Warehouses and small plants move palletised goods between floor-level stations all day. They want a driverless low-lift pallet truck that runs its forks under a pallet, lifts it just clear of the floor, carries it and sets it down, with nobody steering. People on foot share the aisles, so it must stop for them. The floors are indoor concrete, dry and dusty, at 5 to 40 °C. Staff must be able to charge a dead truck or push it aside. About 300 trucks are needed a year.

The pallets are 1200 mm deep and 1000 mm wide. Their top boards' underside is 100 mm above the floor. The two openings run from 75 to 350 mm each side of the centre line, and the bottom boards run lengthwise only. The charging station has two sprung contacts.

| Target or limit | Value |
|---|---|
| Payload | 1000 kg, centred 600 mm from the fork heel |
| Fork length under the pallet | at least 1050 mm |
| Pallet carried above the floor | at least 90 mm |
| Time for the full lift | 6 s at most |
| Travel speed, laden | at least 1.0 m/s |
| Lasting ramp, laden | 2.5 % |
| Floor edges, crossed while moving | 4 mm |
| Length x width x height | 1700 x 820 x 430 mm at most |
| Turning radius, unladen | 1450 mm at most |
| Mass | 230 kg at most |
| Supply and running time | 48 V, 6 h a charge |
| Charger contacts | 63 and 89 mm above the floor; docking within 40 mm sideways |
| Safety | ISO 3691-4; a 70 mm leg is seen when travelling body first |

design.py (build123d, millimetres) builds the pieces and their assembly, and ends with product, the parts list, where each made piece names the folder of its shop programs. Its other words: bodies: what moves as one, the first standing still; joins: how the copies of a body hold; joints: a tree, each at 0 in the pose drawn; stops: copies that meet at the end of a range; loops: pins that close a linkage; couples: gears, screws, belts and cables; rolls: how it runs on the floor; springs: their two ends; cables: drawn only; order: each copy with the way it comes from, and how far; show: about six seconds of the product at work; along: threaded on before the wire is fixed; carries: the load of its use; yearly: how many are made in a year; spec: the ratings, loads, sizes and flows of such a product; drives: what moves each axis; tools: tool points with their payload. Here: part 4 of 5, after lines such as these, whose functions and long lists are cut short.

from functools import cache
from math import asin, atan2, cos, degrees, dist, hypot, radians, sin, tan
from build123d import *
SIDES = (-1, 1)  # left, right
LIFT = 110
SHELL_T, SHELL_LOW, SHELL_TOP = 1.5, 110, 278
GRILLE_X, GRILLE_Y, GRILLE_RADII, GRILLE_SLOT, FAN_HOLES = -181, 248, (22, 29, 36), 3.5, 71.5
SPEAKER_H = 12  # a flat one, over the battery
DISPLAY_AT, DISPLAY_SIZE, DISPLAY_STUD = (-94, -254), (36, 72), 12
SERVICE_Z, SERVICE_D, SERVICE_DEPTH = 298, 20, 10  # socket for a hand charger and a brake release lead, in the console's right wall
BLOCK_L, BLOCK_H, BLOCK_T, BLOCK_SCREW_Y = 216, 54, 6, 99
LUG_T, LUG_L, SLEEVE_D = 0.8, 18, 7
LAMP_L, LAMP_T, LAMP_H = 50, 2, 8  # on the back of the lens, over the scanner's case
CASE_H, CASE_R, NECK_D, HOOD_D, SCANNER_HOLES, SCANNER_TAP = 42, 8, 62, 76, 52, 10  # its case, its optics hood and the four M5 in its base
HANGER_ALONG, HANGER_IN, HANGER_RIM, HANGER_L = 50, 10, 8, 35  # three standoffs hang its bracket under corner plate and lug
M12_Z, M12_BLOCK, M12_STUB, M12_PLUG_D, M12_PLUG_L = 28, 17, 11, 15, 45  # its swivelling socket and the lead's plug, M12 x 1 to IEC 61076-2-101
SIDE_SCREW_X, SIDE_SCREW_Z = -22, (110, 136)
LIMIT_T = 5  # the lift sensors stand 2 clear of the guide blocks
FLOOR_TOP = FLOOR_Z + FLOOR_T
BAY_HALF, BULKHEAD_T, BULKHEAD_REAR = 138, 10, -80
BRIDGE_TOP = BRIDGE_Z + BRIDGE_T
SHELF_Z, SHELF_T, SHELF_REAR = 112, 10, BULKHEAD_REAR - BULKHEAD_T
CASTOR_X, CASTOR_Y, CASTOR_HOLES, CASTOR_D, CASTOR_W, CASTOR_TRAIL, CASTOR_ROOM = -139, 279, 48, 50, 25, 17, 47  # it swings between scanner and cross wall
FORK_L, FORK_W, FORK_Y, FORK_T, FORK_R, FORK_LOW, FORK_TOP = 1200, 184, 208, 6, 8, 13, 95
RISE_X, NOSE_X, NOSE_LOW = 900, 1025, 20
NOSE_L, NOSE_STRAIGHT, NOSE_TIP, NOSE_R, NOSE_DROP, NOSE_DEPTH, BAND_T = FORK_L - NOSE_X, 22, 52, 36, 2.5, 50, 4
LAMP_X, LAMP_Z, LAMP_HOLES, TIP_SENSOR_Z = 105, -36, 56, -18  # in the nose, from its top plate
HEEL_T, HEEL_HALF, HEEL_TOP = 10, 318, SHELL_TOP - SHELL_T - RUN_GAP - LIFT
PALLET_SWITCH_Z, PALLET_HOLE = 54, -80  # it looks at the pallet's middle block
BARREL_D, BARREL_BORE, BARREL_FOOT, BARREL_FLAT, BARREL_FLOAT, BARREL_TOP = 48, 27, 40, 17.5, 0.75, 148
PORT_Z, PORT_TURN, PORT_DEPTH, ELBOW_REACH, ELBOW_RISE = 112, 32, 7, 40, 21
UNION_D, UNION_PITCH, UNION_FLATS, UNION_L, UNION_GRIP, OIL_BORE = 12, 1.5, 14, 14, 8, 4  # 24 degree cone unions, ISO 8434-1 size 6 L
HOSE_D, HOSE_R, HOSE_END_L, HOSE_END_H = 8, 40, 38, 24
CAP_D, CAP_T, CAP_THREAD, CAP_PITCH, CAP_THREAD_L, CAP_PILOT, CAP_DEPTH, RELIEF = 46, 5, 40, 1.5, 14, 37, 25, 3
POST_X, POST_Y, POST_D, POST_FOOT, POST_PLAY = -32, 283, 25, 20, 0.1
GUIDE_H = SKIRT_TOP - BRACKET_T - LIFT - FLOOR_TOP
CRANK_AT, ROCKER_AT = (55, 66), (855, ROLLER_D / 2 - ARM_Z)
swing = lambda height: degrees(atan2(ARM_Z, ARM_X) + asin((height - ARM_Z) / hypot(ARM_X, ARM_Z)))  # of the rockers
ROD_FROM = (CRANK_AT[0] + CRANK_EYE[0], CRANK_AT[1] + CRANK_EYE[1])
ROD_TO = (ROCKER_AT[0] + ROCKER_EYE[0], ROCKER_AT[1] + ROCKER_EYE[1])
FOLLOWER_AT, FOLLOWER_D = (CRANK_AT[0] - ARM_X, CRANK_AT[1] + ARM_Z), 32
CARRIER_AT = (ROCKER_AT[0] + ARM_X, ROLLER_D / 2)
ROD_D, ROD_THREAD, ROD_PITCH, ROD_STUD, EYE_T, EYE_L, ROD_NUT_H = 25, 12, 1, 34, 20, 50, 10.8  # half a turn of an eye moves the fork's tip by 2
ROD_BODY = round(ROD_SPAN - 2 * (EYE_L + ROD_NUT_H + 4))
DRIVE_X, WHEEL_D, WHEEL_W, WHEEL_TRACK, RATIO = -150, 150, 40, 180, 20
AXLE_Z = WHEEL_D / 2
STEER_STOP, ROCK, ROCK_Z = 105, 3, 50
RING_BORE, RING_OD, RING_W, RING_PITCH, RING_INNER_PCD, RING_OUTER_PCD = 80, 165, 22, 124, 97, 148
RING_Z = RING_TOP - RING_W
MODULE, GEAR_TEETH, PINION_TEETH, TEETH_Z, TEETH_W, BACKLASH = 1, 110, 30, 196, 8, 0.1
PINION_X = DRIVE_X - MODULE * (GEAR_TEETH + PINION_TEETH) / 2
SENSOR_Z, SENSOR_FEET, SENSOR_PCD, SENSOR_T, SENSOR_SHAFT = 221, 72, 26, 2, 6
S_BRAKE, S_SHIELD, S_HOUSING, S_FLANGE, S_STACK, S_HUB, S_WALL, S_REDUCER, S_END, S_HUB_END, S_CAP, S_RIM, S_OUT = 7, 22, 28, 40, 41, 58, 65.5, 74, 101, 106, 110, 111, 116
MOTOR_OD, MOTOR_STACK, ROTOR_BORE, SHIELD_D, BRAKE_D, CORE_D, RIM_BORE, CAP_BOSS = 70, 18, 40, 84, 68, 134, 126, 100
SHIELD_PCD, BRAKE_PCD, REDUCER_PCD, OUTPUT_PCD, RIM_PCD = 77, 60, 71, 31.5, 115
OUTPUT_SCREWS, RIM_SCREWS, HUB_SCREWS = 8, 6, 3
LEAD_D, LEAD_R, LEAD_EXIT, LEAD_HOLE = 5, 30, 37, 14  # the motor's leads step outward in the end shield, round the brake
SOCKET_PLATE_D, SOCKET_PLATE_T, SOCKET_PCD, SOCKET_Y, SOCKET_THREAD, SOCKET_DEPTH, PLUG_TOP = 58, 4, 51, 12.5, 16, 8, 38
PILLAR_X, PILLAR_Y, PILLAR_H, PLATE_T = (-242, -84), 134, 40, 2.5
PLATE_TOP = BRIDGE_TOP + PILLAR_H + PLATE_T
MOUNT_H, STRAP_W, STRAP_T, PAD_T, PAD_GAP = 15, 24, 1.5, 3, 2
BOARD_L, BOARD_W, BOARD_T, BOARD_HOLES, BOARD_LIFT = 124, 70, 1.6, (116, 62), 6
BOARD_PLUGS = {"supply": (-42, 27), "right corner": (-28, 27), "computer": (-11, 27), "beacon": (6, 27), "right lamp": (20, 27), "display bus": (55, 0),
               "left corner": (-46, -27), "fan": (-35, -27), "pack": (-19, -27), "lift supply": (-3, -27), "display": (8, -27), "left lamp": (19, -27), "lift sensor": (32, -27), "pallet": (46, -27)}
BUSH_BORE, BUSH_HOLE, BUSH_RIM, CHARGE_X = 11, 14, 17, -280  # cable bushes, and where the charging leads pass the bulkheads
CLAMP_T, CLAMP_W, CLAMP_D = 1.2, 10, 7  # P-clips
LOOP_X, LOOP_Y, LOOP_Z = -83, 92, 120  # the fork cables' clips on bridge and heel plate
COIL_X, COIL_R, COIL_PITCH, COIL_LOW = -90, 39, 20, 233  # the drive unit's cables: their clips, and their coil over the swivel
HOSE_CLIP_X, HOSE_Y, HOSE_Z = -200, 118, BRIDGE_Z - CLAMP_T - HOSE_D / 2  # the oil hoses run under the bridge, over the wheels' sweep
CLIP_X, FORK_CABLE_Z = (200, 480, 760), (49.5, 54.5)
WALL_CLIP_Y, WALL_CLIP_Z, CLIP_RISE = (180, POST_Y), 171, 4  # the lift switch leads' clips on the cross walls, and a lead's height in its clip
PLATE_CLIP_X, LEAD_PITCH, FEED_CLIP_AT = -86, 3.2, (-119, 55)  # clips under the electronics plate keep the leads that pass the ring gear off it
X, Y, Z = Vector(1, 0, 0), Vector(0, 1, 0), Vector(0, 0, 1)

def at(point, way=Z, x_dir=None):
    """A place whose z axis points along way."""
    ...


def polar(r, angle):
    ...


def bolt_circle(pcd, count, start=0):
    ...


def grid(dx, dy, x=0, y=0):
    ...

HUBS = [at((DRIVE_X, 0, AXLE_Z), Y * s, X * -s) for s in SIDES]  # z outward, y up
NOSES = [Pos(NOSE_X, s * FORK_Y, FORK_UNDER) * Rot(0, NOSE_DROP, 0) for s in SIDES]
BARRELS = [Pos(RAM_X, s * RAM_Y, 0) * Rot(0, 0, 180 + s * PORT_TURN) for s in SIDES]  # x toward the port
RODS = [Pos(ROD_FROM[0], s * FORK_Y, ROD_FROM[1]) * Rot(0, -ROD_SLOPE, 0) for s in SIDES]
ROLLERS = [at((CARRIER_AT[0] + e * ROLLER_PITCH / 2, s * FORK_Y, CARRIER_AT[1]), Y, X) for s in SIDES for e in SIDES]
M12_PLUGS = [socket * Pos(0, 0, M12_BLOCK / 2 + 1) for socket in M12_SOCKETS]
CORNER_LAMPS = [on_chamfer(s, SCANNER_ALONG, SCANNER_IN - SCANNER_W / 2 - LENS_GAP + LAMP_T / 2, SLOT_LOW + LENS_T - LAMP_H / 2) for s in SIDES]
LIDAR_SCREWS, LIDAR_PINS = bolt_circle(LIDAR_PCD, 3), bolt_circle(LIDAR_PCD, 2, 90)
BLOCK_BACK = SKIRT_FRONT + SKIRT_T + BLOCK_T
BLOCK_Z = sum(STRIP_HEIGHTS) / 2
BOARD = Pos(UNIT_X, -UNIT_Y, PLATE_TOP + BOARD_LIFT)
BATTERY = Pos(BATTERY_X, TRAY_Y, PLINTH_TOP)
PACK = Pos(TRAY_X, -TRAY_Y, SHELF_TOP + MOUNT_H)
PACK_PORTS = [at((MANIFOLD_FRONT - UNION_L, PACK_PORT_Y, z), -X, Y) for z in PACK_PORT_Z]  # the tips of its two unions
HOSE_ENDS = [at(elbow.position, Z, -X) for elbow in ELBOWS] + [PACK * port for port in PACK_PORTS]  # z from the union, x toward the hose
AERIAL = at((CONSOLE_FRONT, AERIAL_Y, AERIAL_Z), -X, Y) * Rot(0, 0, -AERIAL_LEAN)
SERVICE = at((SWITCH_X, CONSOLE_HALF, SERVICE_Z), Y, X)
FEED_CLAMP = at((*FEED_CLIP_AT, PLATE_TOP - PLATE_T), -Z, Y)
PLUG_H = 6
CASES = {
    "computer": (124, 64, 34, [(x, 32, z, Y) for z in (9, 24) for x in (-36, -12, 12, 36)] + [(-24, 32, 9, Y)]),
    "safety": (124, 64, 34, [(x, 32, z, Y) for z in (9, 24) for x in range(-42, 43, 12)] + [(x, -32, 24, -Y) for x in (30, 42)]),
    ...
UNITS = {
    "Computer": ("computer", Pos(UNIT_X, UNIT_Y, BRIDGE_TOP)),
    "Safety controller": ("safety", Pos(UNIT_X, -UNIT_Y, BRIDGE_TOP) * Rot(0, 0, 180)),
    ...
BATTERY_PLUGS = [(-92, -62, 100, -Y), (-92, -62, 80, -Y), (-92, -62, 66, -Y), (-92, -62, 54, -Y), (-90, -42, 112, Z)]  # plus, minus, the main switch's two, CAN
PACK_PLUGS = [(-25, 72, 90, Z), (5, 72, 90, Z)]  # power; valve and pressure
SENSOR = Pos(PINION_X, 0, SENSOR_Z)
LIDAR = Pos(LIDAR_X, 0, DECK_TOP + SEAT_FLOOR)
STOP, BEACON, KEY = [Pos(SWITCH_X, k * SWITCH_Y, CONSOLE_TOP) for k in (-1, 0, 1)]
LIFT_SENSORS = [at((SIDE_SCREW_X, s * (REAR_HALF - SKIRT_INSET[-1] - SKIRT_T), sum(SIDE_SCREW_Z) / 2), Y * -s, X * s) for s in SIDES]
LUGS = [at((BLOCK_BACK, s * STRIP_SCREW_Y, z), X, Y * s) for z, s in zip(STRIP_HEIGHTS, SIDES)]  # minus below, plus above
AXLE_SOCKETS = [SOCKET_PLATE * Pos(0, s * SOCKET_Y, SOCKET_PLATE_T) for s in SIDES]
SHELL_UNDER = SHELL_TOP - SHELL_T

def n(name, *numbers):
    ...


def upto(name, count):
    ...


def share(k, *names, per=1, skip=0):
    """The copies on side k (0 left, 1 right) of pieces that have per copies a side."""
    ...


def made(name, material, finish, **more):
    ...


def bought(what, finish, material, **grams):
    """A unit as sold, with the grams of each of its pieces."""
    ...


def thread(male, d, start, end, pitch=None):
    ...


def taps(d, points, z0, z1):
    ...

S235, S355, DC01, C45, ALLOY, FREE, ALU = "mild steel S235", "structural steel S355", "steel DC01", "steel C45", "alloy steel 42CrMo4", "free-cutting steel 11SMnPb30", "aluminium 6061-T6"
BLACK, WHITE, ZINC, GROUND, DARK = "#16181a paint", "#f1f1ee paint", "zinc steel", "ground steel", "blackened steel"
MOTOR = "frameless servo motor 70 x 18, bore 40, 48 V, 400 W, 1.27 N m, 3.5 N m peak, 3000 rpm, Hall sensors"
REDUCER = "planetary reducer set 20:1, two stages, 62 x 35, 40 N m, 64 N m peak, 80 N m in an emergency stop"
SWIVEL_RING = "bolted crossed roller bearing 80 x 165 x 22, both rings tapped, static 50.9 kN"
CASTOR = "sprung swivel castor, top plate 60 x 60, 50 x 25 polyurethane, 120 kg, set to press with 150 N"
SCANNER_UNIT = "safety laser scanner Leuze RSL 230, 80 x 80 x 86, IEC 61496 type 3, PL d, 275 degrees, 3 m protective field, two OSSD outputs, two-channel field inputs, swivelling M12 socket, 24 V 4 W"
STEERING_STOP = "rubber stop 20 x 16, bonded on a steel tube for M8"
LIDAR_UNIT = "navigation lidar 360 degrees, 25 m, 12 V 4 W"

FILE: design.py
DISPLAY_UNIT = "battery display 24 V 0.5 W with clamp bracket"
STOP_UNIT = "emergency stop button 22 mm, 44 mm head, twist release, 2 NC"

PIECES = {}

for entry in (
    *[made(name, S235, BLACK) for name in ("Corner plate", "Deck", "Console wall", "Lidar guard", "Guard rib", "Nose top", "Nose band", "Lamp plate", "Backrest", "Yoke disc", "Yoke cheek")],
    *[made(name, S355, BLACK) for name in ("Skirt", "Floor plate", "Bulkhead", "Cross wall", "Bridge", "Shelf", "Post bracket", "Stop dog",
                                           "Heel plate", "Left fork", "Right fork", "Fork rib", "Saddle", "Gusset", "Pivot hub", "Crank plate", "Rocker lug", "Rocker arm")],
    *[made(name, DC01, WHITE) for name in ("Shell band", "Shell top")],
    *[made(name, DC01, ZINC) for name in ("Battery strap", "Sensor bracket")], made("Socket plate", S235, ZINC),
    *[made(name, S355, DARK) for name in ("Guide block", "Axle block", "Carrier plate", "Rod eye", "Ram barrel", "Roller core", "Wheel hub", "Wheel rim", "Wheel cap", "Bearing spacer")],
    made("Pivot pin", ALLOY, DARK), made("Push rod", ALLOY, DARK), made("Link pin", ALLOY, GROUND), made("Follower", ALLOY, GROUND),
    *[made(name, C45, DARK) for name in ("Trunnion", "Roller axle", "Rocking pin", "Motor housing")], *[made(name, "phosphor bronze", "bronze") for name in ("Ram cap", "Ram seat")],
    made("Ram", C45, "chrome"), made("Guide post", "hardened shaft steel", GROUND), made("Track", "wear steel 450 HB", DARK),
    made("Rotor shaft", C45, "steel"), made("Pinion", FREE, DARK), made("Ring gear", S355, DARK),
    made("Friction collar", "phenolic laminate", "brown plastic"), made("Collar spring", "spring steel", "steel"),
    made("End shield", ALU, "aluminium"), made("Lidar seat", ALU, "#2c2e31 paint"), made("Electronics plate", "aluminium 5052-H32", "aluminium"),
    made("Corner lens", "acrylic", "#96938c plastic"), made("Charging block", "acetal (POM)", "black plastic"), made("Charging strip", "brass C360", "brass"),
    made("Wheel tread", "TPU", "#b5482a plastic"), made("Roller tread", "TPU", "#8f1d2c plastic"), made("IO board", "FR4", "green"),
    made("Corner lug", S235, BLACK), made("Corner bracket", S235, ZINC), made("Battery plinth", S235, ZINC),

    bought(MOTOR, "steel", "laminated silicon steel", Stator=161), bought(MOTOR, "copper", "copper, potted", Windings=112),
    bought(MOTOR, "nickel", "steel ring with neodymium magnets", Rotor=113),
    bought(REDUCER, "steel", "steel", Reducer_ring=260, Reducer_carrier=330, Reducer_sun=18),
    bought("slim spring-applied brake 2.5 N m, 24 V 8 W, 68 x 15", DARK, "steel", Brake_body=290, Brake_disc=35),
    bought("magnetic ring encoder 4096 counts, 5 V", "black plastic", "epoxy", Encoder_head=6, Encoder_ring=5),
    bought("absolute multi-turn angle encoder 36 mm, CAN, 24 V (10 to 30 V)", "aluminium", "aluminium", Angle_sensor=70, Angle_sensor_shaft=8),
    bought(SWIVEL_RING, GROUND, "bearing steel", Swivel_outer_ring=1479, Swivel_inner_ring=1121),
    bought("sealed thin section ball bearing 61816-2RS C3, 80 x 100 x 10, 12.7 kN", GROUND, "bearing steel", Wheel_bearing_outer=70, Wheel_bearing_inner=82),
    bought("rotary shaft seal 90 x 110 x 8, type A, nbr", "black rubber", "rubber", Hub_seal=55),
    bought("hydraulic rod seal 25 x 33 x 5, polyurethane u-cup, 400 bar", "blue", "polyurethane rubber", Ram_seal=1.75), bought("metal-cased rod wiper 25 x 33 x 4, nbr", "black rubber", "rubber NBR", Ram_wiper=4),
    bought("hydraulic stud elbow M10 x 1 taper, DIN 3852-1 form C, to a 6 L union, with 1 mm restrictor, 315 bar", ZINC, "steel", Ram_elbow=35),
    bought("crimped 90 degree hose end DKOL 6 L, M12 x 1.5, for DN4 hose, 315 bar", ZINC, "steel", Hose_end=32),
    bought("conical seat DIN 6319 D 9.6, case-hardened, 17 kN", DARK, "steel", Ball_cup=3.8), bought("spherical washer DIN 6319 C 8.4, case-hardened, 17 kN", DARK, "steel", Ball_washer=2.5),
    bought("large or penny washer ISO7093 M5, 15 x 1, zinc steel", ZINC, "steel", Gear_washer=1.2, Collar_washer=1.2),
    bought("wrapped composite bush 20 x 23 x 20", "tin-plated steel", "steel, bronze and PTFE", Pivot_bush=15),
    bought("flanged composite bush 20 x 23 x 21.5, flange 30", "tin-plated steel", "steel, bronze and PTFE", Rocking_bush=19),
    bought("wrapped composite bush 16 x 18 x 20", "tin-plated steel", "steel, bronze and PTFE", Link_bush=8),
    bought("wrapped composite bush 16 x 18 x 10", "tin-plated steel", "steel, bronze and PTFE", Arm_bush=4),
    bought("wrapped composite bush 25 x 28 x 25", "tin-plated steel", "steel, bronze and PTFE", Guide_bush=23),
    bought("shaft circlip DIN 471 20 x 1.2, groove 19 x 1.3", DARK, "spring steel", Post_circlip=1.3, Pivot_circlip=1.3),
    bought("shaft circlip DIN 471 16 x 1, groove 15.2 x 1.1", DARK, "spring steel", Link_circlip=0.7),
    bought("shaft circlip DIN 471 40 x 1.75, groove 37.5 x 1.85", DARK, "spring steel", Barrel_circlip=6),
    bought("slotted spring pin ISO 8752 4 x 30, heavy duty, 11.24 kN", DARK, "spring steel", Spring_pin=2),
    bought("shim ring DIN 988 20 x 28 x 1.5", "steel", "steel", Roller_shim=3.5),
    bought(STEERING_STOP, "black rubber", "rubber", Steering_buffer=3.5), bought(STEERING_STOP, ZINC, "steel", Buffer_tube=7),
    bought("rubber buffer mount 15 x 15 M4, two studs 10 mm", "black rubber", "rubber", Pack_mount=8),
    bought("flanged rubber cable bush for a 14 mm hole, 11 x 10", "black rubber", "rubber", Cable_bush=1),
    bought("self-adhesive EPDM foam strip 20 x 3, 150 long", "black rubber", "foam", Strap_pad=1.3), bought("brass spacer 7 x 4.3 x 4", "brass", "brass", Contact_sleeve=0.8),
    bought("hexagon standoff M5 x 40, male and female", ZINC, "steel", Pillar=17), bought("hexagon standoff M3 x 6, male and female", "brass", "brass", Board_standoff=1.4),
    bought(CASTOR, ZINC, "zinc steel", Castor_plate=170, Castor_fork=290), bought(CASTOR, "#b5482a plastic", "polyurethane on steel", Castor_wheel=165),
    bought("lithium-ion battery pack 48 V 30 Ah with protection board and thermistor; it reports charge, current, temperature and warnings by CAN", "#27476e paint", "cells in a steel case", Battery=9500),
    bought("hydraulic power pack 48 V 500 W, 1.3 l/min at 160 bar, check valve, relief 200 bar, flow-regulated lowering valve, 0.4 l tank", "aluminium", "aluminium and steel", Power_pack=6800),
    bought("navigation computer with inertial sensor, 12 V 15 W", "dark grey paint", "aluminium", Computer=380),
    bought("safety controller PL d with speed monitor and two-channel outputs, 24 V 4 W", "yellow plastic", "pc", Safety_controller=240),
    bought("servo drive 48 V, 10 A rated, 30 A peak, with safe stop 1, safe torque off, safe speed, brake output and brake release input", "dark grey paint", "aluminium", Servo_drive=220),
    bought("split-bus distribution block 80 A, 58 V, with a minus bar and two insulated plus bars; blade fuses on the switched bar 20 A for each drive and the pack, on the other 7.5 A for each converter and the service socket",
           "grey plastic", "pa6", Distribution_block=100),
    bought("DC contactor 48 V 80 A with mirror contact and voltage sense output, coil 24 V 3 W", "black plastic", "pa6", Contactor=190), bought("three-way fuse holder 58 V: 60 A drives, 40 A charging, 10 A converters", "black plastic", "pa6", Fuse_holder=60),
    bought("precharge module 60 V: relay and 22 ohm 25 W resistor, coil 24 V 0.5 W", "black plastic", "pa6", Precharge_unit=40), bought("ideal diode module 80 V 50 A, 2 milliohm", "aluminium", "aluminium", Charging_diode=50),
    bought("DC-DC converter 48 V to 24 V 150 W", "aluminium", "aluminium", Control_converter=300), bought("DC-DC converter 48 V to 12 V 60 W", "aluminium", "aluminium", Computer_converter=280),
    bought("Wi-Fi client 12 V 3 W", "grey paint", "aluminium", Radio=130), bought("Wi-Fi aerial with SMA bulkhead socket", "black plastic", "abs", Aerial=12, Aerial_nut=0.3),
    bought(LIDAR_UNIT, "black plastic", "pc", Lidar_base=120), bought(LIDAR_UNIT, "#3a1116 plastic", "pc", Lidar_window=110), bought(LIDAR_UNIT, "#ff3a1e plastic", "pc", Lidar_lamps=2),
    bought(SCANNER_UNIT, "black plastic", "die-cast metal case, pc hood", Corner_scanner=580, Corner_socket=20),
    bought("moulded circular cable plug M12 A, 12 contacts, straight, keyed, 30 V 1.5 A", "black plastic", "pur and brass", Corner_plug=15),
    bought("hexagon standoff M5 x 35, male and female", ZINC, "steel", Corner_standoff=15), bought("shim ring DIN 988 5 x 10 x 1", "steel", "steel", Levelling_shim=0.46),
    bought("LED strip module amber 24 V 1 W, self-adhesive", "#ff6a2a plastic", "pc", Corner_lamp=1.6),
    bought("LED floor lamp blue 24 V 3 W", "#1c2cff plastic", "pc", Tip_lamp=35), bought("photoelectric range sensor M12 with test input, 24 V 0.5 W", "nickel", "brass", Tip_sensor=22),
    bought("flat photoelectric switch 24 V 0.5 W, self-adhesive", "black plastic", "pc", Pallet_switch=6),
    bought("flat inductive limit switch, two points, 4 mm range, 24 V 0.3 W", "black plastic", "pbt", Lift_sensor=30), bought("snap-in hole plug 40", "steel", "stainless spring steel", Nose_plug=10),
    bought("axial fan 80 x 80 x 15, 24 V 2 W", "black plastic", "pbt", Fan=55), bought("wire finger guard 80", "chrome", "steel", Fan_guard=17), bought("flat loudspeaker 76 x 12 with film cone, neodymium magnet and square flange, holes 71.5, 8 ohm 3 W", "black plastic", "steel", Speaker=60),
    bought(DISPLAY_UNIT, "#4a4d52 plastic", "abs", Display=35), bought(DISPLAY_UNIT, ZINC, "steel", Display_bracket=26), bought("LED beacon 22 mm, 24 V 2 W", "#dcdce6 plastic", "pc", Beacon=25, Beacon_terminals=15),
    bought(STOP_UNIT, "#f0b83a plastic", "pa6", Stop_button_body=16), bought(STOP_UNIT, "#d8242c plastic", "pa6", Stop_button_head=16), bought(STOP_UNIT, "grey plastic", "pa6", Stop_button_contacts=28),
    bought("selector switch 22 mm, 2 positions, maintained, 1 NO", "black plastic", "pa6", Main_switch=14, Main_switch_knob=4, Main_switch_contacts=20),
    bought("crimp cable lug M4 for 6 mm2", "tin-plated copper", "copper", Cable_lug=2.5), bought("self-adhesive cable clip 16 x 20", "black plastic", "pa6", Cable_clip=0.9),
    bought("nylon P-clip 7 mm, 10 wide, M4, black", "black plastic", "pa6", Loop_clip=0.7), bought("nylon P-clip 8 mm, 10 wide, M4, black", "black plastic", "pa6", Pipe_clip=0.75),
    bought("hybrid servo panel socket M17, keyed, 63 V 20 A, 3 power and 12 signal pins", "nickel", "zinc alloy", Axle_socket=16),
    bought("hybrid servo cable plug M17, keyed, 63 V 20 A, with cable clamp", "nickel", "zinc alloy", Axle_plug=32),
    bought("panel socket 20 mm with cap, 4 female contacts, 60 V 10 A", "black plastic", "pa6", Service_socket=12, Service_socket_nut=1),
    bought("panel nut M22 x 1.5", "grey plastic", "pa6", Panel_nut=4), bought("thin nut M12 x 1", "nickel", "brass", Sensor_locknut=5),
):
    PIECES.update(entry)
PIECES.update({name: {"bought": what} for what, names in {
    "ISO4762 M3x10": ["Corner screw"], "ISO4762 M3x20": ["Brake screw"], "ISO4762 M4x20": ["Strap screw"], "ISO4762 M5x80": ["Collar screw"], "ISO4762 M4x10": ["Radio screw", "Bracket screw", "Reducer screw", "Unit screw"],
    "ISO4762 M4x12": ["Rocking pin screw"], "ISO4762 M8x25": ["Buffer screw"], "ISO4762 M6x20": ["Housing screw"], "ISO4762 M8x55": ["Guide screw"],
    "ISO7380 M3x5": ["Board screw"], "ISO7380 M3x6": ["Sensor screw"], "ISO7380 M3x8": ["Encoder screw", "Socket screw"], "ISO7380 M3x10": ["Shield screw"], "ISO7380 M4x6": ["Shell screw"],
    "ISO7380 M4x8": ["Lamp screw", "Side screw"], "ISO7380 M4x10": ["Clip screw"], "ISO7380 M4x12": ["Lidar screw"], "ISO7380 M4x16": ["Block screw"], "ISO7380 M5x12": ["Deck screw", "Scanner screw", "Standoff screw"],
    "ISO7380 M5x40": ["Gear screw"], "ISO7380 M6x12": ["Castor screw"], "ISO7380 M10x25": ["Track screw"],
    "ISO10642 M4x12": ["Hub screw"], "ISO10642 M4x16": ["Strip screw"], "ISO10642 M5x12": ["Cap screw"], "ISO10642 M5x20": ["Ring screw", "Rim screw"], "ISO10642 M5x25": ["Yoke screw", "Ram screw"],
    "ISO7040 M5": ["Collar nut"], "ISO2338 8x30": ["Collar pin"], "ISO4026 M3x5": ["Pinion screw"], "ISO2338 8x95": ["Deck dowel"], "ISO2338 3x10": ["Lidar dowel"], "ORING 33x2": ["Cap seal"],
    "ISO10511 M4": ["Pack nut"], "ISO4032 M3": ["Display nut", "Board nut"], "ISO4032 M4": ["Grille nut", "Radio nut", "Strip nut", "Block nut", "Clip nut"], "ISO4032 M12x1": ["Rod nut"], "STUD M4x25": ["Fan stud"], "STUD M4x10": ["Speaker stud"],
    "BEARING 6901": ["Motor bearing outer", "Motor bearing inner"], "BEARING 6204": ["Roller bearing outer", "Roller bearing inner"],
}.items() for name in names})
for name in ("Post circlip", "Pivot circlip", "Link circlip", "Barrel circlip", "Loop clip", "Pipe clip"):
    PIECES[name]["flexible"] = True
for name, finish in {"Block screw": ZINC, "Deck dowel": DARK, "Side screw": ZINC, "Fan stud": WHITE, "Speaker stud": WHITE}.items():
    PIECES[name]["finish"] = finish
O = (0, 0, 0)
M22 = [thread(True, 22, O, (0, 0, -13), 1.5)]
union = lambda tip: thread(True, UNION_D, tip.position, (tip * Pos(0, 0, -UNION_GRIP - UNION_PITCH)).position, UNION_PITCH)
for name, threads in {
    "Swivel outer ring": taps(5, bolt_circle(RING_OUTER_PCD, 10, 18), RING_W, 0), "Swivel inner ring": taps(5, bolt_circle(RING_INNER_PCD, 10, 18), RING_W, 0),
    "Reducer carrier": taps(5, bolt_circle(OUTPUT_PCD, OUTPUT_SCREWS), S_CAP, S_CAP - 10), "Brake body": taps(3, [(0, 16), (0, -16)], S_BRAKE, S_BRAKE + 6),
    "Angle sensor": taps(3, bolt_circle(SENSOR_PCD, 3, 180), 0, 6), "Lidar base": taps(4, LIDAR_SCREWS, 0, 9),
    "Lift sensor": taps(4, [(0, s * (SIDE_SCREW_Z[1] - SIDE_SCREW_Z[0]) / 2) for s in SIDES], 0, LIMIT_T),
    "Pack mount": [thread(True, 4, O, (0, 0, -10)), thread(True, 4, (0, 0, MOUNT_H), (0, 0, MOUNT_H + 10))],
    "Pillar": [thread(True, 5, O, (0, 0, -8)), *taps(5, [(0, 0)], PILLAR_H, PILLAR_H - 12)],
    "Corner standoff": [thread(True, 5, O, (0, 0, -8)), *taps(5, [(0, 0)], HANGER_L, HANGER_L - 12)], "Corner scanner": taps(5, grid(SCANNER_HOLES, SCANNER_HOLES), 0, SCANNER_TAP),
    "Corner socket": [thread(True, 12, (0, 0, M12_BLOCK / 2), (0, 0, M12_BLOCK / 2 + M12_STUB), 1)], "Corner plug": [thread(False, 12, O, (0, 0, M12_STUB - 1), 1)],
    "Board standoff": [thread(True, 3, O, (0, 0, -6)), *taps(3, [(0, 0)], BOARD_LIFT, BOARD_LIFT - 4)],
    "Tip sensor": [thread(True, 12, O, (0, 0, 40), 1)], "Ram elbow": [thread(True, 10, (BARREL_D / 2, 0, PORT_Z), (BARREL_D / 2 - PORT_DEPTH, 0, PORT_Z), 1), union(Pos(ELBOW_REACH, 0, PORT_Z + ELBOW_RISE))],
    "Power pack": [union(port) for port in PACK_PORTS], "Hose end": [thread(False, UNION_D, (0, 0, -UNION_GRIP), O, UNION_PITCH)],
    "Stop button body": M22, "Main switch": M22, "Beacon": M22, "Panel nut": [thread(False, 22, O, (0, 0, 6), 1.5)], "Sensor locknut": [thread(False, 12, O, (0, 0, 4), 1)],
    "Display": [thread(True, 3, (0, s * DISPLAY_STUD, -16), (0, s * DISPLAY_STUD, -23)) for s in SIDES],
    "Aerial": [thread(True, 6.35, O, (0, 0, -7), 0.7)], "Aerial nut": [thread(False, 6.35, O, (0, 0, 2), 0.7)],
    "Service socket": [thread(True, SERVICE_D, O, (0, 0, -SERVICE_DEPTH), 1)], "Service socket nut": [thread(False, SERVICE_D, O, (0, 0, 3), 1)],
    "Axle socket": [thread(True, SOCKET_THREAD, O, (0, 0, -SOCKET_DEPTH), 1), thread(True, 17, (0, 0, 2), (0, 0, 12), 1)], "Axle plug": [thread(False, 17, (0, 0, 3), (0, 0, 12), 1)],
    "Ram barrel": [thread(False, CAP_THREAD, (0, 0, BARREL_TOP), (0, 0, BARREL_TOP - CAP_THREAD_L), CAP_PITCH)],
    "Ram cap": [thread(True, CAP_THREAD, (0, 0, -CAP_THREAD_L), (0, 0, -RELIEF), CAP_PITCH)],
    "Push rod": [thread(True, ROD_THREAD, (0, 0, s * (ROD_BODY / 2 + ROD_STUD)), (0, 0, s * (ROD_BODY / 2 + RELIEF)), ROD_PITCH) for s in SIDES],
    "Rod eye": [thread(False, ROD_THREAD, (EYE_L, 0, 0), (EYE_L - 25, 0, 0), ROD_PITCH)],
}.items():
    PIECES[name]["threads"] = threads

HANDS = ("left", "right")
BODIES = {
    "chassis": ["Skirt-1"],
    "swivel": ["Swivel inner ring-1", "Yoke disc-1", "Stop dog-1", "Ring gear-1", *upto("Yoke cheek", 2), *upto("Yoke screw", 6), *upto("Gear washer", 4), *upto("Gear screw", 4), *upto("Rocking pin", 2), *upto("Rocking pin screw", 6)],
    "pinion": ["Pinion-1", "Pinion screw-1", "Angle sensor shaft-1"],
    "axle": ["Axle block-1", "Socket plate-1", *[c for name, count in {
        "Rocking bush": 2, "Motor housing": 2, "Housing screw": 8, "Stator": 2, "Windings": 2, "Motor bearing outer": 4, "End shield": 2, "Shield screw": 8, "Brake body": 2, "Brake screw": 6,
        "Encoder head": 2, "Encoder screw": 4, "Reducer ring": 2, "Reducer screw": 12, "Wheel bearing inner": 4, "Bearing spacer": 2, "Socket screw": 2, "Axle socket": 2, "Axle plug": 2}.items() for c in upto(name, count)]],
    "forks": ["Heel plate-1", "Left fork-1", "Right fork-1", "Backrest-1", "Pallet switch-1", *n("Loop clip", 5, 6), *n("Clip screw", 5, 6), *[c for name, count in {
        "Fork rib": 4, "Nose top": 2, "Nose band": 2, "Lamp plate": 2, "Saddle": 2, "Gusset": 4, "Tip lamp": 2, "Lamp screw": 4, "Tip sensor": 2, "Sensor locknut": 2, "Nose plug": 2, "Cable clip": 6, "Cable bush": 3,
        "Guide block": 2, "Guide bush": 4, "Guide screw": 8, "Ram": 2, "Ball cup": 2, "Ball washer": 2, "Ram screw": 2, "Pivot pin": 4, "Pivot circlip": 8}.items() for c in upto(name, count)]],
    "stop button": ["Stop button head-1"], "main switch": ["Main switch knob-1"],
}
hinge = lambda name, on, point, axis, **more: {"name": name, "type": "hinge", "on": on, "moves": name, "at": list(point), "axis": list(axis), **more}
JOINTS = [
    {**hinge("steer", "chassis", (DRIVE_X, 0, RING_Z + RING_W / 2), Z, range=[-STEER_STOP, STEER_STOP], holds_by=["Friction collar-1", "Ring gear-1"]), "moves": "swivel"},  # the controller uses 100 each way
    {**hinge("axle rock", "swivel", (DRIVE_X, 0, AXLE_Z + ROCK_Z), X, range=[-ROCK, ROCK], holds_by="load"), "moves": "axle"},  # it follows an uneven floor
    hinge("pinion", "chassis", (PINION_X, 0, SENSOR_Z), Z),
    {"name": "lift", "type": "slide", "on": "chassis", "moves": "forks", "at": [POST_X, -POST_Y, FLOOR_TOP + GUIDE_H / 2], "axis": list(Z), "range": [0, LIFT]},
    {"name": "stop button", "type": "slide", "on": "chassis", "moves": "stop button", "at": list(STOP.position), "axis": list(-Z), "range": [0, 5], "holds_by": ["Stop button head-1", "Stop button body-1"]},
    hinge("main switch", "chassis", KEY.position, Z, range=[0, 90], holds_by=["Main switch knob-1", "Main switch-1"]),
]
STOPS = [
    *[{"joint": "steer", "at": s * STEER_STOP, "between": ["Stop dog-1", f"Steering buffer-{k + 1}"]} for k, s in enumerate(SIDES)],
    *[{"joint": "axle rock", "at": s * ROCK, "between": ["Axle block-1", "Yoke disc-1"]} for s in SIDES],
    {"joint": "lift", "at": 0, "between": ["Guide block-1", "Floor plate-1"]}, {"joint": "lift", "at": LIFT, "between": ["Guide block-1", "Post bracket-1"]},  # it bears the relief valve's full force
]
COUPLES = [{"follows": "pinion", "drive": "steer", "ratio": -GEAR_TEETH / PINION_TEETH, "between": ["Pinion-1", "Ring gear-1"]}]
LOOPS, WHEELS = [], []
# Lift: payload and forks weigh 10.6 kN, and guides, pivots and seals rub with up to 4.3 under a load that is 100 aside. Two 25 mm rams give 15.7 kN at 160 bar and 19.6 kN at the relief valve's 200 bar.
DRIVES = [{"joint": "lift", "by": ["Ram barrel-1", "Ram-1"], "rated": 15700, "peak": 19600, "speed": 22, "brake": True}]
# Travel: laden, the wheel drives take a lasting grade of 3 %; the brakes alone hold with 2 x 2.5 N m x 20 / 75 mm = 1330 N, 11 % of the weight.
#   The truck rolls over a 5 mm step at its creep speed of 0.1 m/s: the edge asks 2.1 kN at first, which is 1.1 J more than the drives' 1.6 kN give, and it brings 5.9 J.
#   From rest against an edge it climbs only 2.5 mm; stopped at a higher one, it backs off 30 mm first.
# Steering has no motor of its own: the wheel drives turn the swivel with 55 N m by running against each other, 21 of them against the friction collar.
# Screws of the drive unit, lift, castors and scanners, and the scanners' standoffs, are set with thread locker, and the wheel caps with flange sealant.
JOINS = []


def join(kind, first, *others):
    JOINS.extend([first, other, kind] for other in others)


def put(copies, way=None, travel=40):
    copies = [copies] if isinstance(copies, str) else copies
    return {"put": copies, **({"from": [round(v, 4) for v in way], "travel": travel} if way is not None else {})}


def group(name, *steps):
    return {"group": name, "steps": list(steps)}


def side_of_truck(k, s, hand):
    """Bodies, joints and joins of one side."""
    one = lambda name, skip=0: f"{name}-{skip + k + 1}"
    two = lambda name, skip=0: share(k, name, per=2, skip=skip)
    y = s * FORK_Y
    spot = lambda centre: (centre[0], y, centre[1])
    BODIES.update({
        f"{hand} wheel": [*share(k, "Wheel hub", "Wheel rim", "Wheel tread", "Wheel cap", "Hub seal", "Reducer carrier"), *two("Wheel bearing outer"),
                          *share(k, "Cap screw", per=OUTPUT_SCREWS), *share(k, "Hub screw", per=HUB_SCREWS), *share(k, "Rim screw", per=RIM_SCREWS)],
        f"{hand} rotor": [*share(k, "Rotor", "Rotor shaft", "Reducer sun", "Brake disc", "Encoder ring"), *two("Motor bearing inner")],
        f"{hand} castor": [one("Castor fork")], f"{hand} castor wheel": [one("Castor wheel")],
        f"{hand} crank": [one("Pivot hub"), *two("Pivot bush"), *two("Crank plate"), one("Link pin"), one("Link pin", 2), *two("Link circlip"), *two("Link circlip", 4)],
        f"{hand} follower": [one("Follower"), one("Link bush")],
        f"{hand} rod": [one("Push rod"), *two("Rod eye"), *two("Rod nut"), one("Link bush", 2), one("Link bush", 4)],
        f"{hand} rocker": [one("Pivot hub", 2), *two("Pivot bush", 4), *two("Rocker lug"), *two("Rocker arm"), *two("Arm bush"), one("Link pin", 4), *two("Link circlip", 8)],
        f"{hand} carrier": [*share(k, "Carrier plate", "Trunnion", "Roller axle", per=2), *share(k, "Spring pin", per=6), *share(k, "Roller bearing inner", "Roller shim", per=4)],
    })
    JOINTS.extend([
        hinge(f"{hand} wheel", "axle", (DRIVE_X, s * WHEEL_TRACK / 2, AXLE_Z), Y), hinge(f"{hand} rotor", "axle", (DRIVE_X, s * S_WALL, AXLE_Z), Y),
        hinge(f"{hand} castor", "chassis", (CASTOR_X, s * CASTOR_Y, SHELF_Z - 14), Z),
        hinge(f"{hand} castor wheel", f"{hand} castor", (CASTOR_X + CASTOR_TRAIL, s * CASTOR_Y, CASTOR_D / 2), Y),
        hinge(f"{hand} crank", "forks", spot(CRANK_AT), Y), hinge(f"{hand} follower", f"{hand} crank", spot(FOLLOWER_AT), Y),
        hinge(f"{hand} rod", f"{hand} crank", spot(ROD_FROM), Y), hinge(f"{hand} rocker", "forks", spot(ROCKER_AT), Y),
        hinge(f"{hand} carrier", f"{hand} rocker", spot(CARRIER_AT), Y, range=[-round(swing(LIFT)) - 5, 5], after={"lift": LIFT}, holds_by="load"),  # the floor keeps it level
    ])
    LOOPS.extend([{"between": ["chassis", f"{hand} follower"], "type": "slot", "along": list(X), "at": list(spot(FOLLOWER_AT)), "axis": list(Y)},
                  {"between": [f"{hand} rod", f"{hand} rocker"], "at": list(spot(ROD_TO)), "axis": list(Y)}])
    COUPLES.append({"follows": f"{hand} rotor", "drive": f"{hand} wheel", "ratio": RATIO, "between": [one("Reducer sun"), one("Reducer carrier")], "unit": True})
    DRIVES.append({"joint": f"{hand} wheel", "by": [one("Stator"), one("Rotor")], "rated": 23, "peak": 60, "speed": 900, "brake": True})  # 1.27 and 3.3 N m x 20 x 0.92; 1.2 m/s
    WHEELS.extend([[f"{hand} wheel", one("Wheel tread")], [f"{hand} castor wheel", one("Castor wheel")]])
    for j, end in enumerate(("heel", "tip")):
        i, name = 2 * k + j, f"{hand} {end} roller"
        BODIES[name] = [*share(i, "Roller core", "Roller tread"), *share(i, "Roller bearing outer", per=2)]
        JOINTS.append(hinge(name, f"{hand} carrier", ROLLERS[i].position, Y))
        WHEELS.append([name, f"Roller tread-{i + 1}"])
        join("overmould", f"Roller tread-{i + 1}", f"Roller core-{i + 1}")
        join("press", f"Roller core-{i + 1}", *share(i, "Roller bearing outer", per=2))
        join("press", f"Carrier plate-{i + 1}", *share(i, "Spring pin", per=3))
        join("press", f"Rocker arm-{i + 1}", f"Arm bush-{i + 1}")
        join("press", f"Rod eye-{i + 1}", one("Link bush", 2 + 2 * j))
        join("press", one("Pivot hub", 2 * j), *two("Pivot bush", 4 * j))
    fork = f"{hand.title()} fork-1"
    # MAG fillet welds on the frames, those of corner plate and lug from below; the shell's corner seam is TIG welded and ground flush
    join("weld", "Skirt-1", *share(k, "Floor plate", "Shelf", "Post bracket", "Corner plate", "Corner lug"))
    join("weld", one("Bulkhead"), one("Floor plate"), one("Shelf"), "Bridge-1")
    join("weld", one("Cross wall"), "Skirt-1", *share(k, "Floor plate", "Bulkhead", "Shelf", "Post bracket"))
    join("weld", one("Guard rib"), "Lidar guard-1", "Console wall-1")
    join("weld", "Heel plate-1", fork, one("Saddle"), *two("Gusset"))
    join("weld", one("Saddle"), *two("Gusset"))
    join("weld", fork, *two("Fork rib"), one("Nose top"), one("Nose band"), "Backrest-1")
    join("weld", one("Nose band"), one("Nose top"), one("Lamp plate"))
    join("weld", one("Pivot hub"), *two("Crank plate"))
    join("weld", one("Pivot hub", 2), *two("Rocker lug"), *two("Rocker arm"))
    join("weld", "Yoke disc-1", one("Yoke cheek"))
    join("press", "Axle block-1", one("Rocking bush"))
    join("press", one("Guide block"), *two("Guide bush"))
    join("press", one("Ram cap"), one("Ram wiper"), one("Ram seal"))
    join("press", one("Bulkhead"), one("Cable bush", 3))
    join("press", one("Follower"), one("Link bush"))
    join("snap", one("Nose plug"), one("Nose top"))
    join("press", one("Rotor shaft"), *two("Motor bearing inner"))
    join("press", one("Wheel hub"), one("Hub seal"), *two("Wheel bearing outer"))
    join("overmould", one("Wheel tread"), one("Wheel rim"))
    join("glue", one("Motor housing"), one("Stator"))
    join("glue", one("Rotor shaft"), one("Rotor"), one("Encoder ring"))
    join("glue", one("Corner lens"), one("Corner lamp"))
    join("glue", one("Battery strap"), one("Strap pad"))
    join("glue", fork, *share(k, "Cable clip", per=3))
    join("glue", one("Cross wall"), *two("Cable clip", 6))


def hub_drive(k, s, hand):
    """Steps that build one motor and its wheel aside."""
    one, out = lambda name: f"{name}-{k + 1}", Y * s
    inner, outer = [[f"Motor bearing outer-{2 * k + j}", f"Motor bearing inner-{2 * k + j}"] for j in (1, 2)]
    return [
        group(f"{hand} armature", put(one("Rotor shaft")), put(one("Rotor"), out, 60), put(inner, -out), put(outer, out)),
        group(f"{hand} motor", put(one("Motor housing")), put([one("Stator"), one("Windings")], -out, 60), put(f"@{hand} armature", -out, 90),
              put(one("End shield"), -out), put(share(k, "Shield screw", per=4), -out), put([one("Brake body"), one("Brake disc")], -out), put(share(k, "Brake screw", per=3), -out),
              put([one("Encoder head"), one("Encoder ring")], -out), put(share(k, "Encoder screw", per=2), -out)),
        group(f"{hand} wheel", put(one("Wheel hub")), put(n("Wheel bearing outer", 2 * k + 1) + n("Wheel bearing inner", 2 * k + 1), -out), put(one("Hub seal"), -out),
              put(one("Bearing spacer"), out), put(n("Wheel bearing outer", 2 * k + 2) + n("Wheel bearing inner", 2 * k + 2), out)),
        group(f"{hand} tyre", put(one("Wheel rim")), {**put(one("Wheel tread")), "in_place": "poured"}),
    ]


def wheel_on(k, s, hand):
    out = Y * s
    return [put(f"@{hand} motor", out), put(share(k, "Housing screw", per=4), out, 90), put(f"@{hand} wheel", out, 60),
            put(share(k, "Reducer ring", "Reducer carrier", "Reducer sun"), out), put(share(k, "Reducer screw", per=6), out),
            put(share(k, "Wheel cap"), out), put(share(k, "Cap screw", per=OUTPUT_SCREWS) + share(k, "Hub screw", per=HUB_SCREWS), out),
            put(f"@{hand} tyre", out, 60), put(share(k, "Rim screw", per=RIM_SCREWS), out)]


def linkage(k, hand):
    """Steps that build one fork's rollers, rocker, rod and crank aside."""
    one = lambda name, skip=0: f"{name}-{skip + k + 1}"
    two = lambda name, skip=0: share(k, name, per=2, skip=skip)
    from_both = lambda copies, travel=40: [put(c, Y * e, travel) for c, e in zip(copies, SIDES)]
    pinned = lambda j: [put(one("Link pin", 2 * j), Y, 60), *from_both(two("Link circlip", 4 * j))]
    along = (RODS[k] * Pos(1, 0, 0)).position - RODS[k].position
    rollers = [group(f"roller {i + 1}", put(f"Roller core-{i + 1}"), {**put(f"Roller tread-{i + 1}"), "in_place": "poured"},
                     *[put([f"Roller bearing outer-{2 * i + j}", f"Roller bearing inner-{2 * i + j}"], Y * e) for j, e in zip((1, 2), SIDES)],
                     put(f"Roller axle-{i + 1}", Y, 100), *from_both(share(i, "Roller shim", per=2))) for i in (2 * k, 2 * k + 1)]
    eyes = [group(f"eye {2 * k + j + 1}", put(two("Rod eye")[j]), put(one("Link bush", 2 + 2 * j), Y)) for j in (0, 1)]
    pins = share(k, "Spring pin", per=6)
    return [
        *rollers, *eyes,
        group(f"{hand} tandem", put(two("Carrier plate")[0]), put(f"@roller {2 * k + 1}", Y), put(f"@roller {2 * k + 2}", Y), put(two("Carrier plate")[1], Y), put([pins[i] for i in (0, 2, 3, 5)], -Z)),
        group(f"{hand} rod", put(one("Push rod")), *[put(c, along * e) for c, e in zip(two("Rod nut"), SIDES)], *[put(f"@eye {2 * k + j + 1}", along * e) for j, e in enumerate(SIDES)]),
        group(f"{hand} follower", put(one("Follower")), put(one("Link bush"), Y)),
        group(f"{hand} crank", put(one("Pivot hub")), *from_both(two("Crank plate"), 60), *from_both(two("Pivot bush")), put(f"@{hand} follower", -X), *pinned(0)),
        group(f"{hand} linkage", put(one("Pivot hub", 2)), *from_both(two("Rocker lug"), 60), *from_both(two("Rocker arm")), *from_both(two("Pivot bush", 4)), *from_both(two("Arm bush")),
              put(f"@{hand} tandem", -Z, 90), *from_both(two("Trunnion")), put([pins[1], pins[4]], -Z), put(f"@{hand} rod", Z, 60), *pinned(2), put(f"@{hand} crank", Z, 80), *pinned(1)),
    ]


def fork_welds(k, s, hand):
    one = lambda name: f"{name}-{k + 1}"
    return [group(f"{hand} nose", put(one("Nose top")), put(one("Nose band"), -Z), put(one("Lamp plate"), -X, 130)),
            group(f"{hand} fork", put(f"{hand.title()} fork-1"), put(share(k, "Fork rib", per=2), -Z, 90), put(f"@{hand} nose", X)),
            group(f"{hand} guide", put(one("Guide block")), put(f"Guide bush-{2 * k + 1}", -Z), put(f"Guide bush-{2 * k + 2}", Z)),
            group(f"{hand} gland", put(one("Ram cap")), {**put(one("Ram seal")), "in_place": "opened"}, put(one("Ram wiper"), Z), put(one("Cap seal"), -Z)),  # the seal is folded into its groove
            group(f"{hand} ram", put(one("Ram barrel")), put(f"@{hand} gland", Z), put(one("Ram"), Z, 150), put(one("Ball cup"), Z), put(one("Ball washer"), Z),
                  put(one("Ram elbow"), BARRELS[k].x_axis.direction))]


def linkage_in(k, s, hand):
    return [put(f"@{hand} linkage", -Z, 100), put(n("Pivot pin", k + 1, k + 3), Y * -s, 170),
            *[put(n("Pivot circlip", 2 * k + j, 2 * k + j + 4), Y * e, 8) for j, e in zip((1, 2), SIDES)]]


def scanner_in(k, s, hand):
    """Steps that screw one scanner on its bracket, hang it in its corner from below, and plug it in."""
    standoffs = [group(f"standoff {i}", put(f"Corner standoff-{i}"), put(f"Levelling shim-{i}", Z)) for i in range(3 * k + 1, 3 * k + 4)]
    return [*standoffs, *[put(f"@{standoff['group']}", -Z, 90) for standoff in standoffs],
            group(f"{hand} scanner", put(share(k, "Corner scanner", "Corner socket")), put(share(k, "Corner bracket"), -Z), put(share(k, "Scanner screw", per=4), -Z)),
            put(f"@{hand} scanner", -Z, 130), put(share(k, "Standoff screw", per=3), -Z, 60),
            {**put(share(k, "Corner plug")), "path": [list(M12_PLUGS[k].z_axis.direction * 60), [0, 0, 220]]}]


BOTH = [(k, s, HANDS[k]) for k, s in enumerate(SIDES)]
for side in BOTH:
    side_of_truck(*side)
join("weld", "Skirt-1", "Bridge-1", *upto("Bulkhead", 2))
join("weld", "Yoke disc-1", "Stop dog-1")
join("weld", "Shell top-1", "Shell band-1")
join("weld", "Console wall-1", "Lidar guard-1", "Deck-1")
join("press", "Shell top-1", *upto("Fan stud", 4), *upto("Speaker stud", 4))
join("press", "Heel plate-1", *upto("Cable bush", 3))
join("press", "Bridge-1", "Collar pin-1", *upto("Deck dowel", 2))
join("press", "Deck-1", *upto("Lidar dowel", 2))
join("glue", "Pallet switch-1", "Heel plate-1")
join("glue", "Electronics plate-1", "Cable clip-11")

NOSE_UP, NOSE_ON = Vector(sin(radians(NOSE_DROP)), 0, cos(radians(NOSE_DROP))), Vector(cos(radians(NOSE_DROP)), 0, -sin(radians(NOSE_DROP)))


def cable(d, finish, start, end, leads, *way, body="chassis", radius=0):
    """A cable between two sockets, which it leaves straight for the two lead lengths. The way lists its corners; after a body's name they move with that body, and after "free" they hang free."""
    corners = []
    for point in (start.position, (start * Pos(0, 0, leads[0])).position, *way, (end * Pos(0, 0, leads[1])).position, end.position):
        if isinstance(point, str):
            body = point
        else:
            corners.append((body, Vector(point)))
    through = [(corners[0][0], start.position, start.z_axis.direction)]
    for (_, a), (on, b), (_, c) in zip(corners, corners[1:], corners[2:]):
        u, v = (b - a).normalized(), (c - b).normalized()
        turn = radians(u.get_angle(v))
        if turn < 0.01:
            through.append((on, b, u))
        elif on != "free":
            r, side, steps = radius or BEND * d, (v - u * u.dot(v)).normalized(), 1 + int(turn / 0.8)
            for t in (turn * k / steps for k in range(steps + 1)):
                through.append((on, b + u * r * (sin(t) - tan(turn / 2)) + side * r * (1 - cos(t)), u * cos(t) + side * sin(t)))
    through.append((body, end.position, -end.z_axis.direction))
    return {"d": d, "finish": finish, "through": [[on, [round(x, 2) for x in p], [round(x, 3) for x in w]] for on, p, w in through]}


def sockets(place, plugs):
    return [place * at(p[:3], p[3]) * Pos(0, 0, PLUG_H) for p in plugs]


COMPUTER, SAFETY, LEFT_SERVO, RIGHT_SERVO, BUS, MAIN, CHARGE, FUSE, PRECHARGE, DIODE, DC24, DC12, RADIO = [sockets(place, CASES[kind][3]) for kind, place in UNITS.values()]
CELLS, PUMP = sockets(BATTERY, BATTERY_PLUGS), sockets(PACK, PACK_PLUGS)
IO = {name: BOARD * Pos(x, y, BOARD_T) for name, (x, y) in BOARD_PLUGS.items()}
STRIPS = [lug * at((LUG_L, 0, 3.2), X) for lug in LUGS]
MOTORS = [hub * at((0, LEAD_EXIT, (S_SHIELD + S_HOUSING - LEAD_D) / 2), -Z) for hub in HUBS]
BRAKES = [at((DRIVE_X + 7, s * (S_BRAKE + 7), AXLE_Z + BRAKE_D / 2 - 0.7)) for s in SIDES]
ENCODERS = [at((DRIVE_X - 7, s * (S_BRAKE - 2.5), AXLE_Z + 17.7)) for s in SIDES]
AXLE_PLUGS = [socket * Pos(0, 0, PLUG_TOP) for socket in AXLE_SOCKETS]
AXLE_PINS = [[socket * at((x, s * y, -SOCKET_DEPTH), -Z) for x, y in ((0, -4.5), (4.5, 1.5), (-4.5, 1.5))] for socket, s in zip(AXLE_SOCKETS, SIDES)]  # motor, brake, encoder
SERVICE_ENDS = [SERVICE * at((x, y, -SERVICE_DEPTH), -Z) for x, y in bolt_circle(10, 3, 90)]
SCANNERS = [plug * Pos(0, 0, M12_PLUG_L) for plug in M12_PLUGS]
FERRULES = [end * at((HOSE_END_L, 0, HOSE_END_H), X) for end in HOSE_ENDS]  # at the two rams, then at the pack
LAMPS = [lamp * at((2 - LAMP_L / 2, -s * LAMP_T / 2, 0), Y * -s) for lamp, s in zip(CORNER_LAMPS, SIDES)]
LIMITS = [sensor * at((-8 * s, 48, LIMIT_T / 2), X * -s) for sensor, s in zip(LIFT_SENSORS, SIDES)]
TIP_LAMPS = [nose * at((LAMP_X - 18, -14 * s, LAMP_Z - 6), -X) for nose, s in zip(NOSES, SIDES)]
TIP_SENSORS = [nose * at((NOSE_L - 40, 0, TIP_SENSOR_Z), -X) for nose in NOSES]
STOP_ENDS, KEY_ENDS = [[place * at((12 * s, 0, -43), -Z) for s in SIDES] for place in (STOP, KEY)]
BEACON_END = BEACON * at((0, 0, -43), -Z)
FAN_END, SPEAKER_END = at((GRILLE_X - 24, 40 - GRILLE_Y, SHELL_UNDER - 8), Y), at((GRILLE_X, GRILLE_Y - 16, SHELL_UNDER - SPEAKER_H + 2), -Y)
DISPLAY_ENDS = [at((DISPLAY_AT[0] + 6 * s, DISPLAY_AT[1] + DISPLAY_SIZE[1] / 2 - 3, SHELL_TOP - 9), Y) for s in SIDES]
LIDAR_END, ANGLE_END, AERIAL_END = LIDAR * Rot(180, 0, 0), SENSOR * Pos(0, 0, 24), AERIAL * at((0, 0, -7), -Z)
PALLET_END = at((2, -9, PALLET_SWITCH_Z - 2), -Y)
RED, BLUE, ORANGE, YELLOW, GREY, SHEATH = "red plastic", "blue plastic", "orange plastic", "yellow plastic", "grey plastic", "black rubber"
BEND = 3.4  # radius, in diameters


def coil(s, steps):
    """The way of a hub drive's cable: one and a half turns (left) or just over one (right) over the swivel, which wind up and unwind by a fifth or a quarter as it steers, and down its bore."""
    turns = [(DRIVE_X + x, y, COIL_LOW + j * COIL_PITCH / 8) for j in range(steps, -1, -1) for x, y in [polar(s * COIL_R, 247.5 + 45 * j)]]
    return [*turns, (DRIVE_X - s * 20, -s * 8, COIL_LOW - 12), "axle"]


def loop(s, k, lead):
    """The way of a fork's lamp (0) or sensor (1) cable, or the pallet switch's (2), from the bridge's clip to the heel plate's. The free length arches up as the forks rise."""
    aside, up = polar(1.85, (150, 30, 270)[k])
    x, y, z = up - HEEL_T - CLAMP_T - CLAMP_D / 2, s * (LOOP_Y + aside), up + BRIDGE_TOP + CLAMP_T + CLAMP_D / 2
    return [(LOOP_X - lead, y, z), (LOOP_X + 12, y, z), "free", (x, y, z + 40), "forks", (x, y, LOOP_Z + CLAMP_W), (x, y, LOOP_Z - CLAMP_W)]


def down_the_fork(s, k, lead):
    """On through the heel's bush, and along the channel between wall and rib."""
    x, z, wall, way = -HEEL_T - 12, FORK_CABLE_Z[k], s * (FORK_Y - FORK_W / 2 + FORK_T + 4), loop(s, k, lead)
    return [*way, (x, way[-1][1], z), (x, wall, z), (NOSE_X + 10, wall, z), (NOSE_X + 46 + 8 * k, wall + s * 14, z + 8 * k)]


def to_the_heel(lead):
    """On through the heel's third bush, and between heel plate and backrest."""
    z = PALLET_SWITCH_Z - 2
    return [*loop(-1, 2, lead), (-HEEL_T - 16, PALLET_HOLE - 2, z), (2, PALLET_HOLE - 2, z)]


def from_the_strip(s):
    """A charging lead's way along the skirt, out of the wheels' sweep, and through the bulkhead's bush."""
    return [(BLOCK_BACK + 4, s * (BLOCK_SCREW_Y - 12), BLOCK_Z), (CHARGE_X, s * (BAY_HALF - 12), BLOCK_Z)]


def under_the_plate(e, start, end):
    """A lead's way, from y to y, through the front (-1), middle (0) or rear (1) of the clip under the electronics plate."""
    return [(PLATE_CLIP_X + e * LEAD_PITCH, y, PLATE_TOP - PLATE_T - CLIP_RISE) for y in (start, end)]


def over_the_gear():
    """The way of the right servo drive's supply through its P-clip."""
    return [(FEED_CLAMP * Pos(0, 20 * e, CLAMP_T + CLAMP_D / 2)).position for e in SIDES]


def along_the_wall(s):
    """A lift switch lead's way over the cross wall and through the two clips on its back, clear of saddle and guide block."""
    return [(BULKHEAD_REAR + CLIP_RISE, s * (WALL_CLIP_Y[0] - 20), z) for z in (BRIDGE_TOP + 10, WALL_CLIP_Z)]


def under_the_bridge(s):
    """An oil hose's way through the clip on its ram's side."""
    return [(HOSE_CLIP_X + e * 18, s * HOSE_Y, HOSE_Z) for e in SIDES]


# Rails. 48 V: battery (the main switch wakes it), 60 A fuse, main contactor, the distribution block's switched bar; 20 A fuses to two servo drives (10 A, 30 A peak) and the pack (14 A).
#   Both converters and the service socket hang on its other plus bar, which is fed ahead of the main contactor, through a 10 A fuse.
#   The precharge unit joins the two bars through 22 ohm (2.5 A at most). The safety controller closes the contactor only after that has brought the drives within 3 V of the battery,
#   and starts neither unless the contactor's mirror contact showed it open.
#   Charging: strips, contactor, ideal diode, 40 A fuse, battery. The contactor stays open until the computer asks for a charge and the safety controller senses the charger's voltage on the strips;
#   the diode keeps the battery off them, so they are dead, and the contactor drops, as soon as the charger leaves.
# 24 V, 6 A: safety controller (stop button, corner scanners, tip sensors, steering angle sensor, right lift switch, the drives' safe speed, both contactors and the precharge unit)
#   and IO board (corner lamps, tip lamps, beacon, fan, display; pallet switch, pressure transmitter, left lift switch, which ends each stroke).
# 24 V for the lift, 0.4 A: from the safety controller, through two contacts in series, to the IO board's switches for the pack's start relay and lowering valve; they have no other feed.
# 12 V, 5 A: computer, which feeds lidar, radio and speaker, and talks to drives, IO board, safety controller and battery by CAN.
#   The battery reports charge, current and temperature. It warns 2 s before it cuts off for the main switch, a low cell or heat, so that the truck stops under power.
# The safety controller reads each scanner's two outputs, and picks its field (1 m long at 1.2 m/s) from the drives' safe speed and the steering angle.
# Stop button, scanner or tip sensor: the safety controller cuts the lift's 24 V at once, and the drives brake to a stand while they hold the steering (safe stop 1);
#   after 1 s at most it takes their torque off, and the brakes close. Only the stop button also opens the main contactor. It stops the truck too if that runs forks first at over 0.3 m/s.
# Each servo drive feeds its motor, its 24 V brake and its 5 V encoder by one hybrid cable. A dead truck is charged through the service socket, or pushed with 24 V on its brake release pins.
CABLES = [
    # 48 V
    cable(6, RED, CELLS[0], FUSE[0], (8, 39)),
    cable(6, RED, FUSE[2], MAIN[1], (47, 31)),
    cable(6, RED, MAIN[0], BUS[6], (22, 36)),
    cable(6, BLUE, CELLS[1], BUS[8], (22, 22), (-295, 102, 265)),
    cable(4, RED, FUSE[1], BUS[7], (11, 14), (-276, 83, 245)),
    cable(5, RED, FUSE[3], DIODE[1], (48, 12)),
    cable(5, RED, DIODE[0], CHARGE[0], (11, 29)),
    cable(5, RED, STRIPS[1], CHARGE[1], (6, 29), *from_the_strip(1), (CHARGE_X, 191, BLOCK_Z), (-248, 154, 211)),
    cable(5, BLUE, STRIPS[0], BUS[5], (7, 84), *from_the_strip(-1), (CHARGE_X, -163, BLOCK_Z), (-259, -178, 132)),
    cable(2.5, RED, BUS[10], PRECHARGE[0], (26, 16)),
    cable(2.5, RED, PRECHARGE[1], BUS[11], (18, 13)),
    cable(6, SHEATH, BUS[3], LEFT_SERVO[1], (32, 3), (-236, -47, 241)),
    cable(6, SHEATH, BUS[4], RIGHT_SERVO[1], (24, 15), (-228, 53, 226), *over_the_gear()),
    cable(6, SHEATH, BUS[0], PUMP[0], (13, 22), (-247, -142, 255)),
    cable(4, SHEATH, BUS[1], DC24[0], (15, 11), (-298, -136, 241)),
    cable(4, SHEATH, BUS[2], DC12[0], (49, 6), (-277, 140, 228), (-252, 180, 107)),
    cable(4, SHEATH, BUS[9], SERVICE_ENDS[0], (20, 4), (-193, -148, 263), (-72, 21, 273)),
    cable(2.5, RED, KEY_ENDS[0], CELLS[2], (35, 13), (-155, 133, 269)),
    cable(2.5, BLUE, KEY_ENDS[1], CELLS[3], (27, 10), (-217, 133, 259)),
    # Motors, brakes and encoders
    cable(7, ORANGE, LEFT_SERVO[0], AXLE_PLUGS[0], (31, 14), (-131, -38, 264), *coil(-1, 12)),
    cable(7, ORANGE, RIGHT_SERVO[0], AXLE_PLUGS[1], (33, 14), (-121, 24, 241), *coil(1, 9)),
    *[cable(4, ORANGE, MOTORS[k], AXLE_PINS[k][0], (14, 6), body="axle") for k in (0, 1)],
    *[cable(3, SHEATH, BRAKES[k], AXLE_PINS[k][1], (8, 8), body="axle") for k in (0, 1)],
    *[cable(3.5, GREY, ENCODERS[k], AXLE_PINS[k][2], (30, 5), body="axle") for k in (0, 1)],
    cable(3, SHEATH, SERVICE_ENDS[1], LEFT_SERVO[4], (20, 20)),
    cable(3, SHEATH, SERVICE_ENDS[2], RIGHT_SERVO[4], (20, 20)),
    # Safety circuit
    cable(3.5, SHEATH, DC24[1], SAFETY[7], (24, 22), (-238, -153, 143)),
    cable(3, YELLOW, SAFETY[8], STOP_ENDS[1], (13, 17), (-134, -144, 243)),
    cable(3, YELLOW, SAFETY[9], STOP_ENDS[0], (13, 23), (-135, -144, 247)),
    cable(3, YELLOW, SAFETY[11], IO["lift supply"], (23, 44)),
    cable(3, YELLOW, SAFETY[15], MAIN[2], (13, 11), (-257, -148, 255)),
    cable(3, YELLOW, SAFETY[16], MAIN[3], (9, 10), (-267, -32, 252)),
    cable(3, YELLOW, SAFETY[17], PRECHARGE[2], (15, 9), (-245, -54, 242)),
    cable(3, GREY, SAFETY[14], CHARGE[2], (13, 34), (-220, -144, 272)),
    cable(3, GREY, SAFETY[13], CHARGE[3], (36, 12), (-199, -116, 263)),
    cable(3, YELLOW, SAFETY[2], LEFT_SERVO[2], (12, 8), (-123, -143, 196)),
    cable(3, YELLOW, SAFETY[10], RIGHT_SERVO[2], (10, 8), (-116, -143, 209), (-90, -82, 203), *under_the_plate(0, -18, 16), (-86, 30, 228)),
    cable(6, YELLOW, SAFETY[6], SCANNERS[0], (27, 13), (-265, -162, 143), (-268, -196, 123)),
    cable(6, YELLOW, SAFETY[5], SCANNERS[1], (40, 12), (-203, -135, 268), (-254, 101, 262), (-265, 166, 179), (-256, 189, 128)),
    cable(3, YELLOW, SAFETY[0], TIP_SENSORS[0], (55, 45), *down_the_fork(-1, 1, 13)),
    cable(3, YELLOW, SAFETY[1], TIP_SENSORS[1], (62, 45), (-79, 5, 222), *down_the_fork(1, 1, 28)),
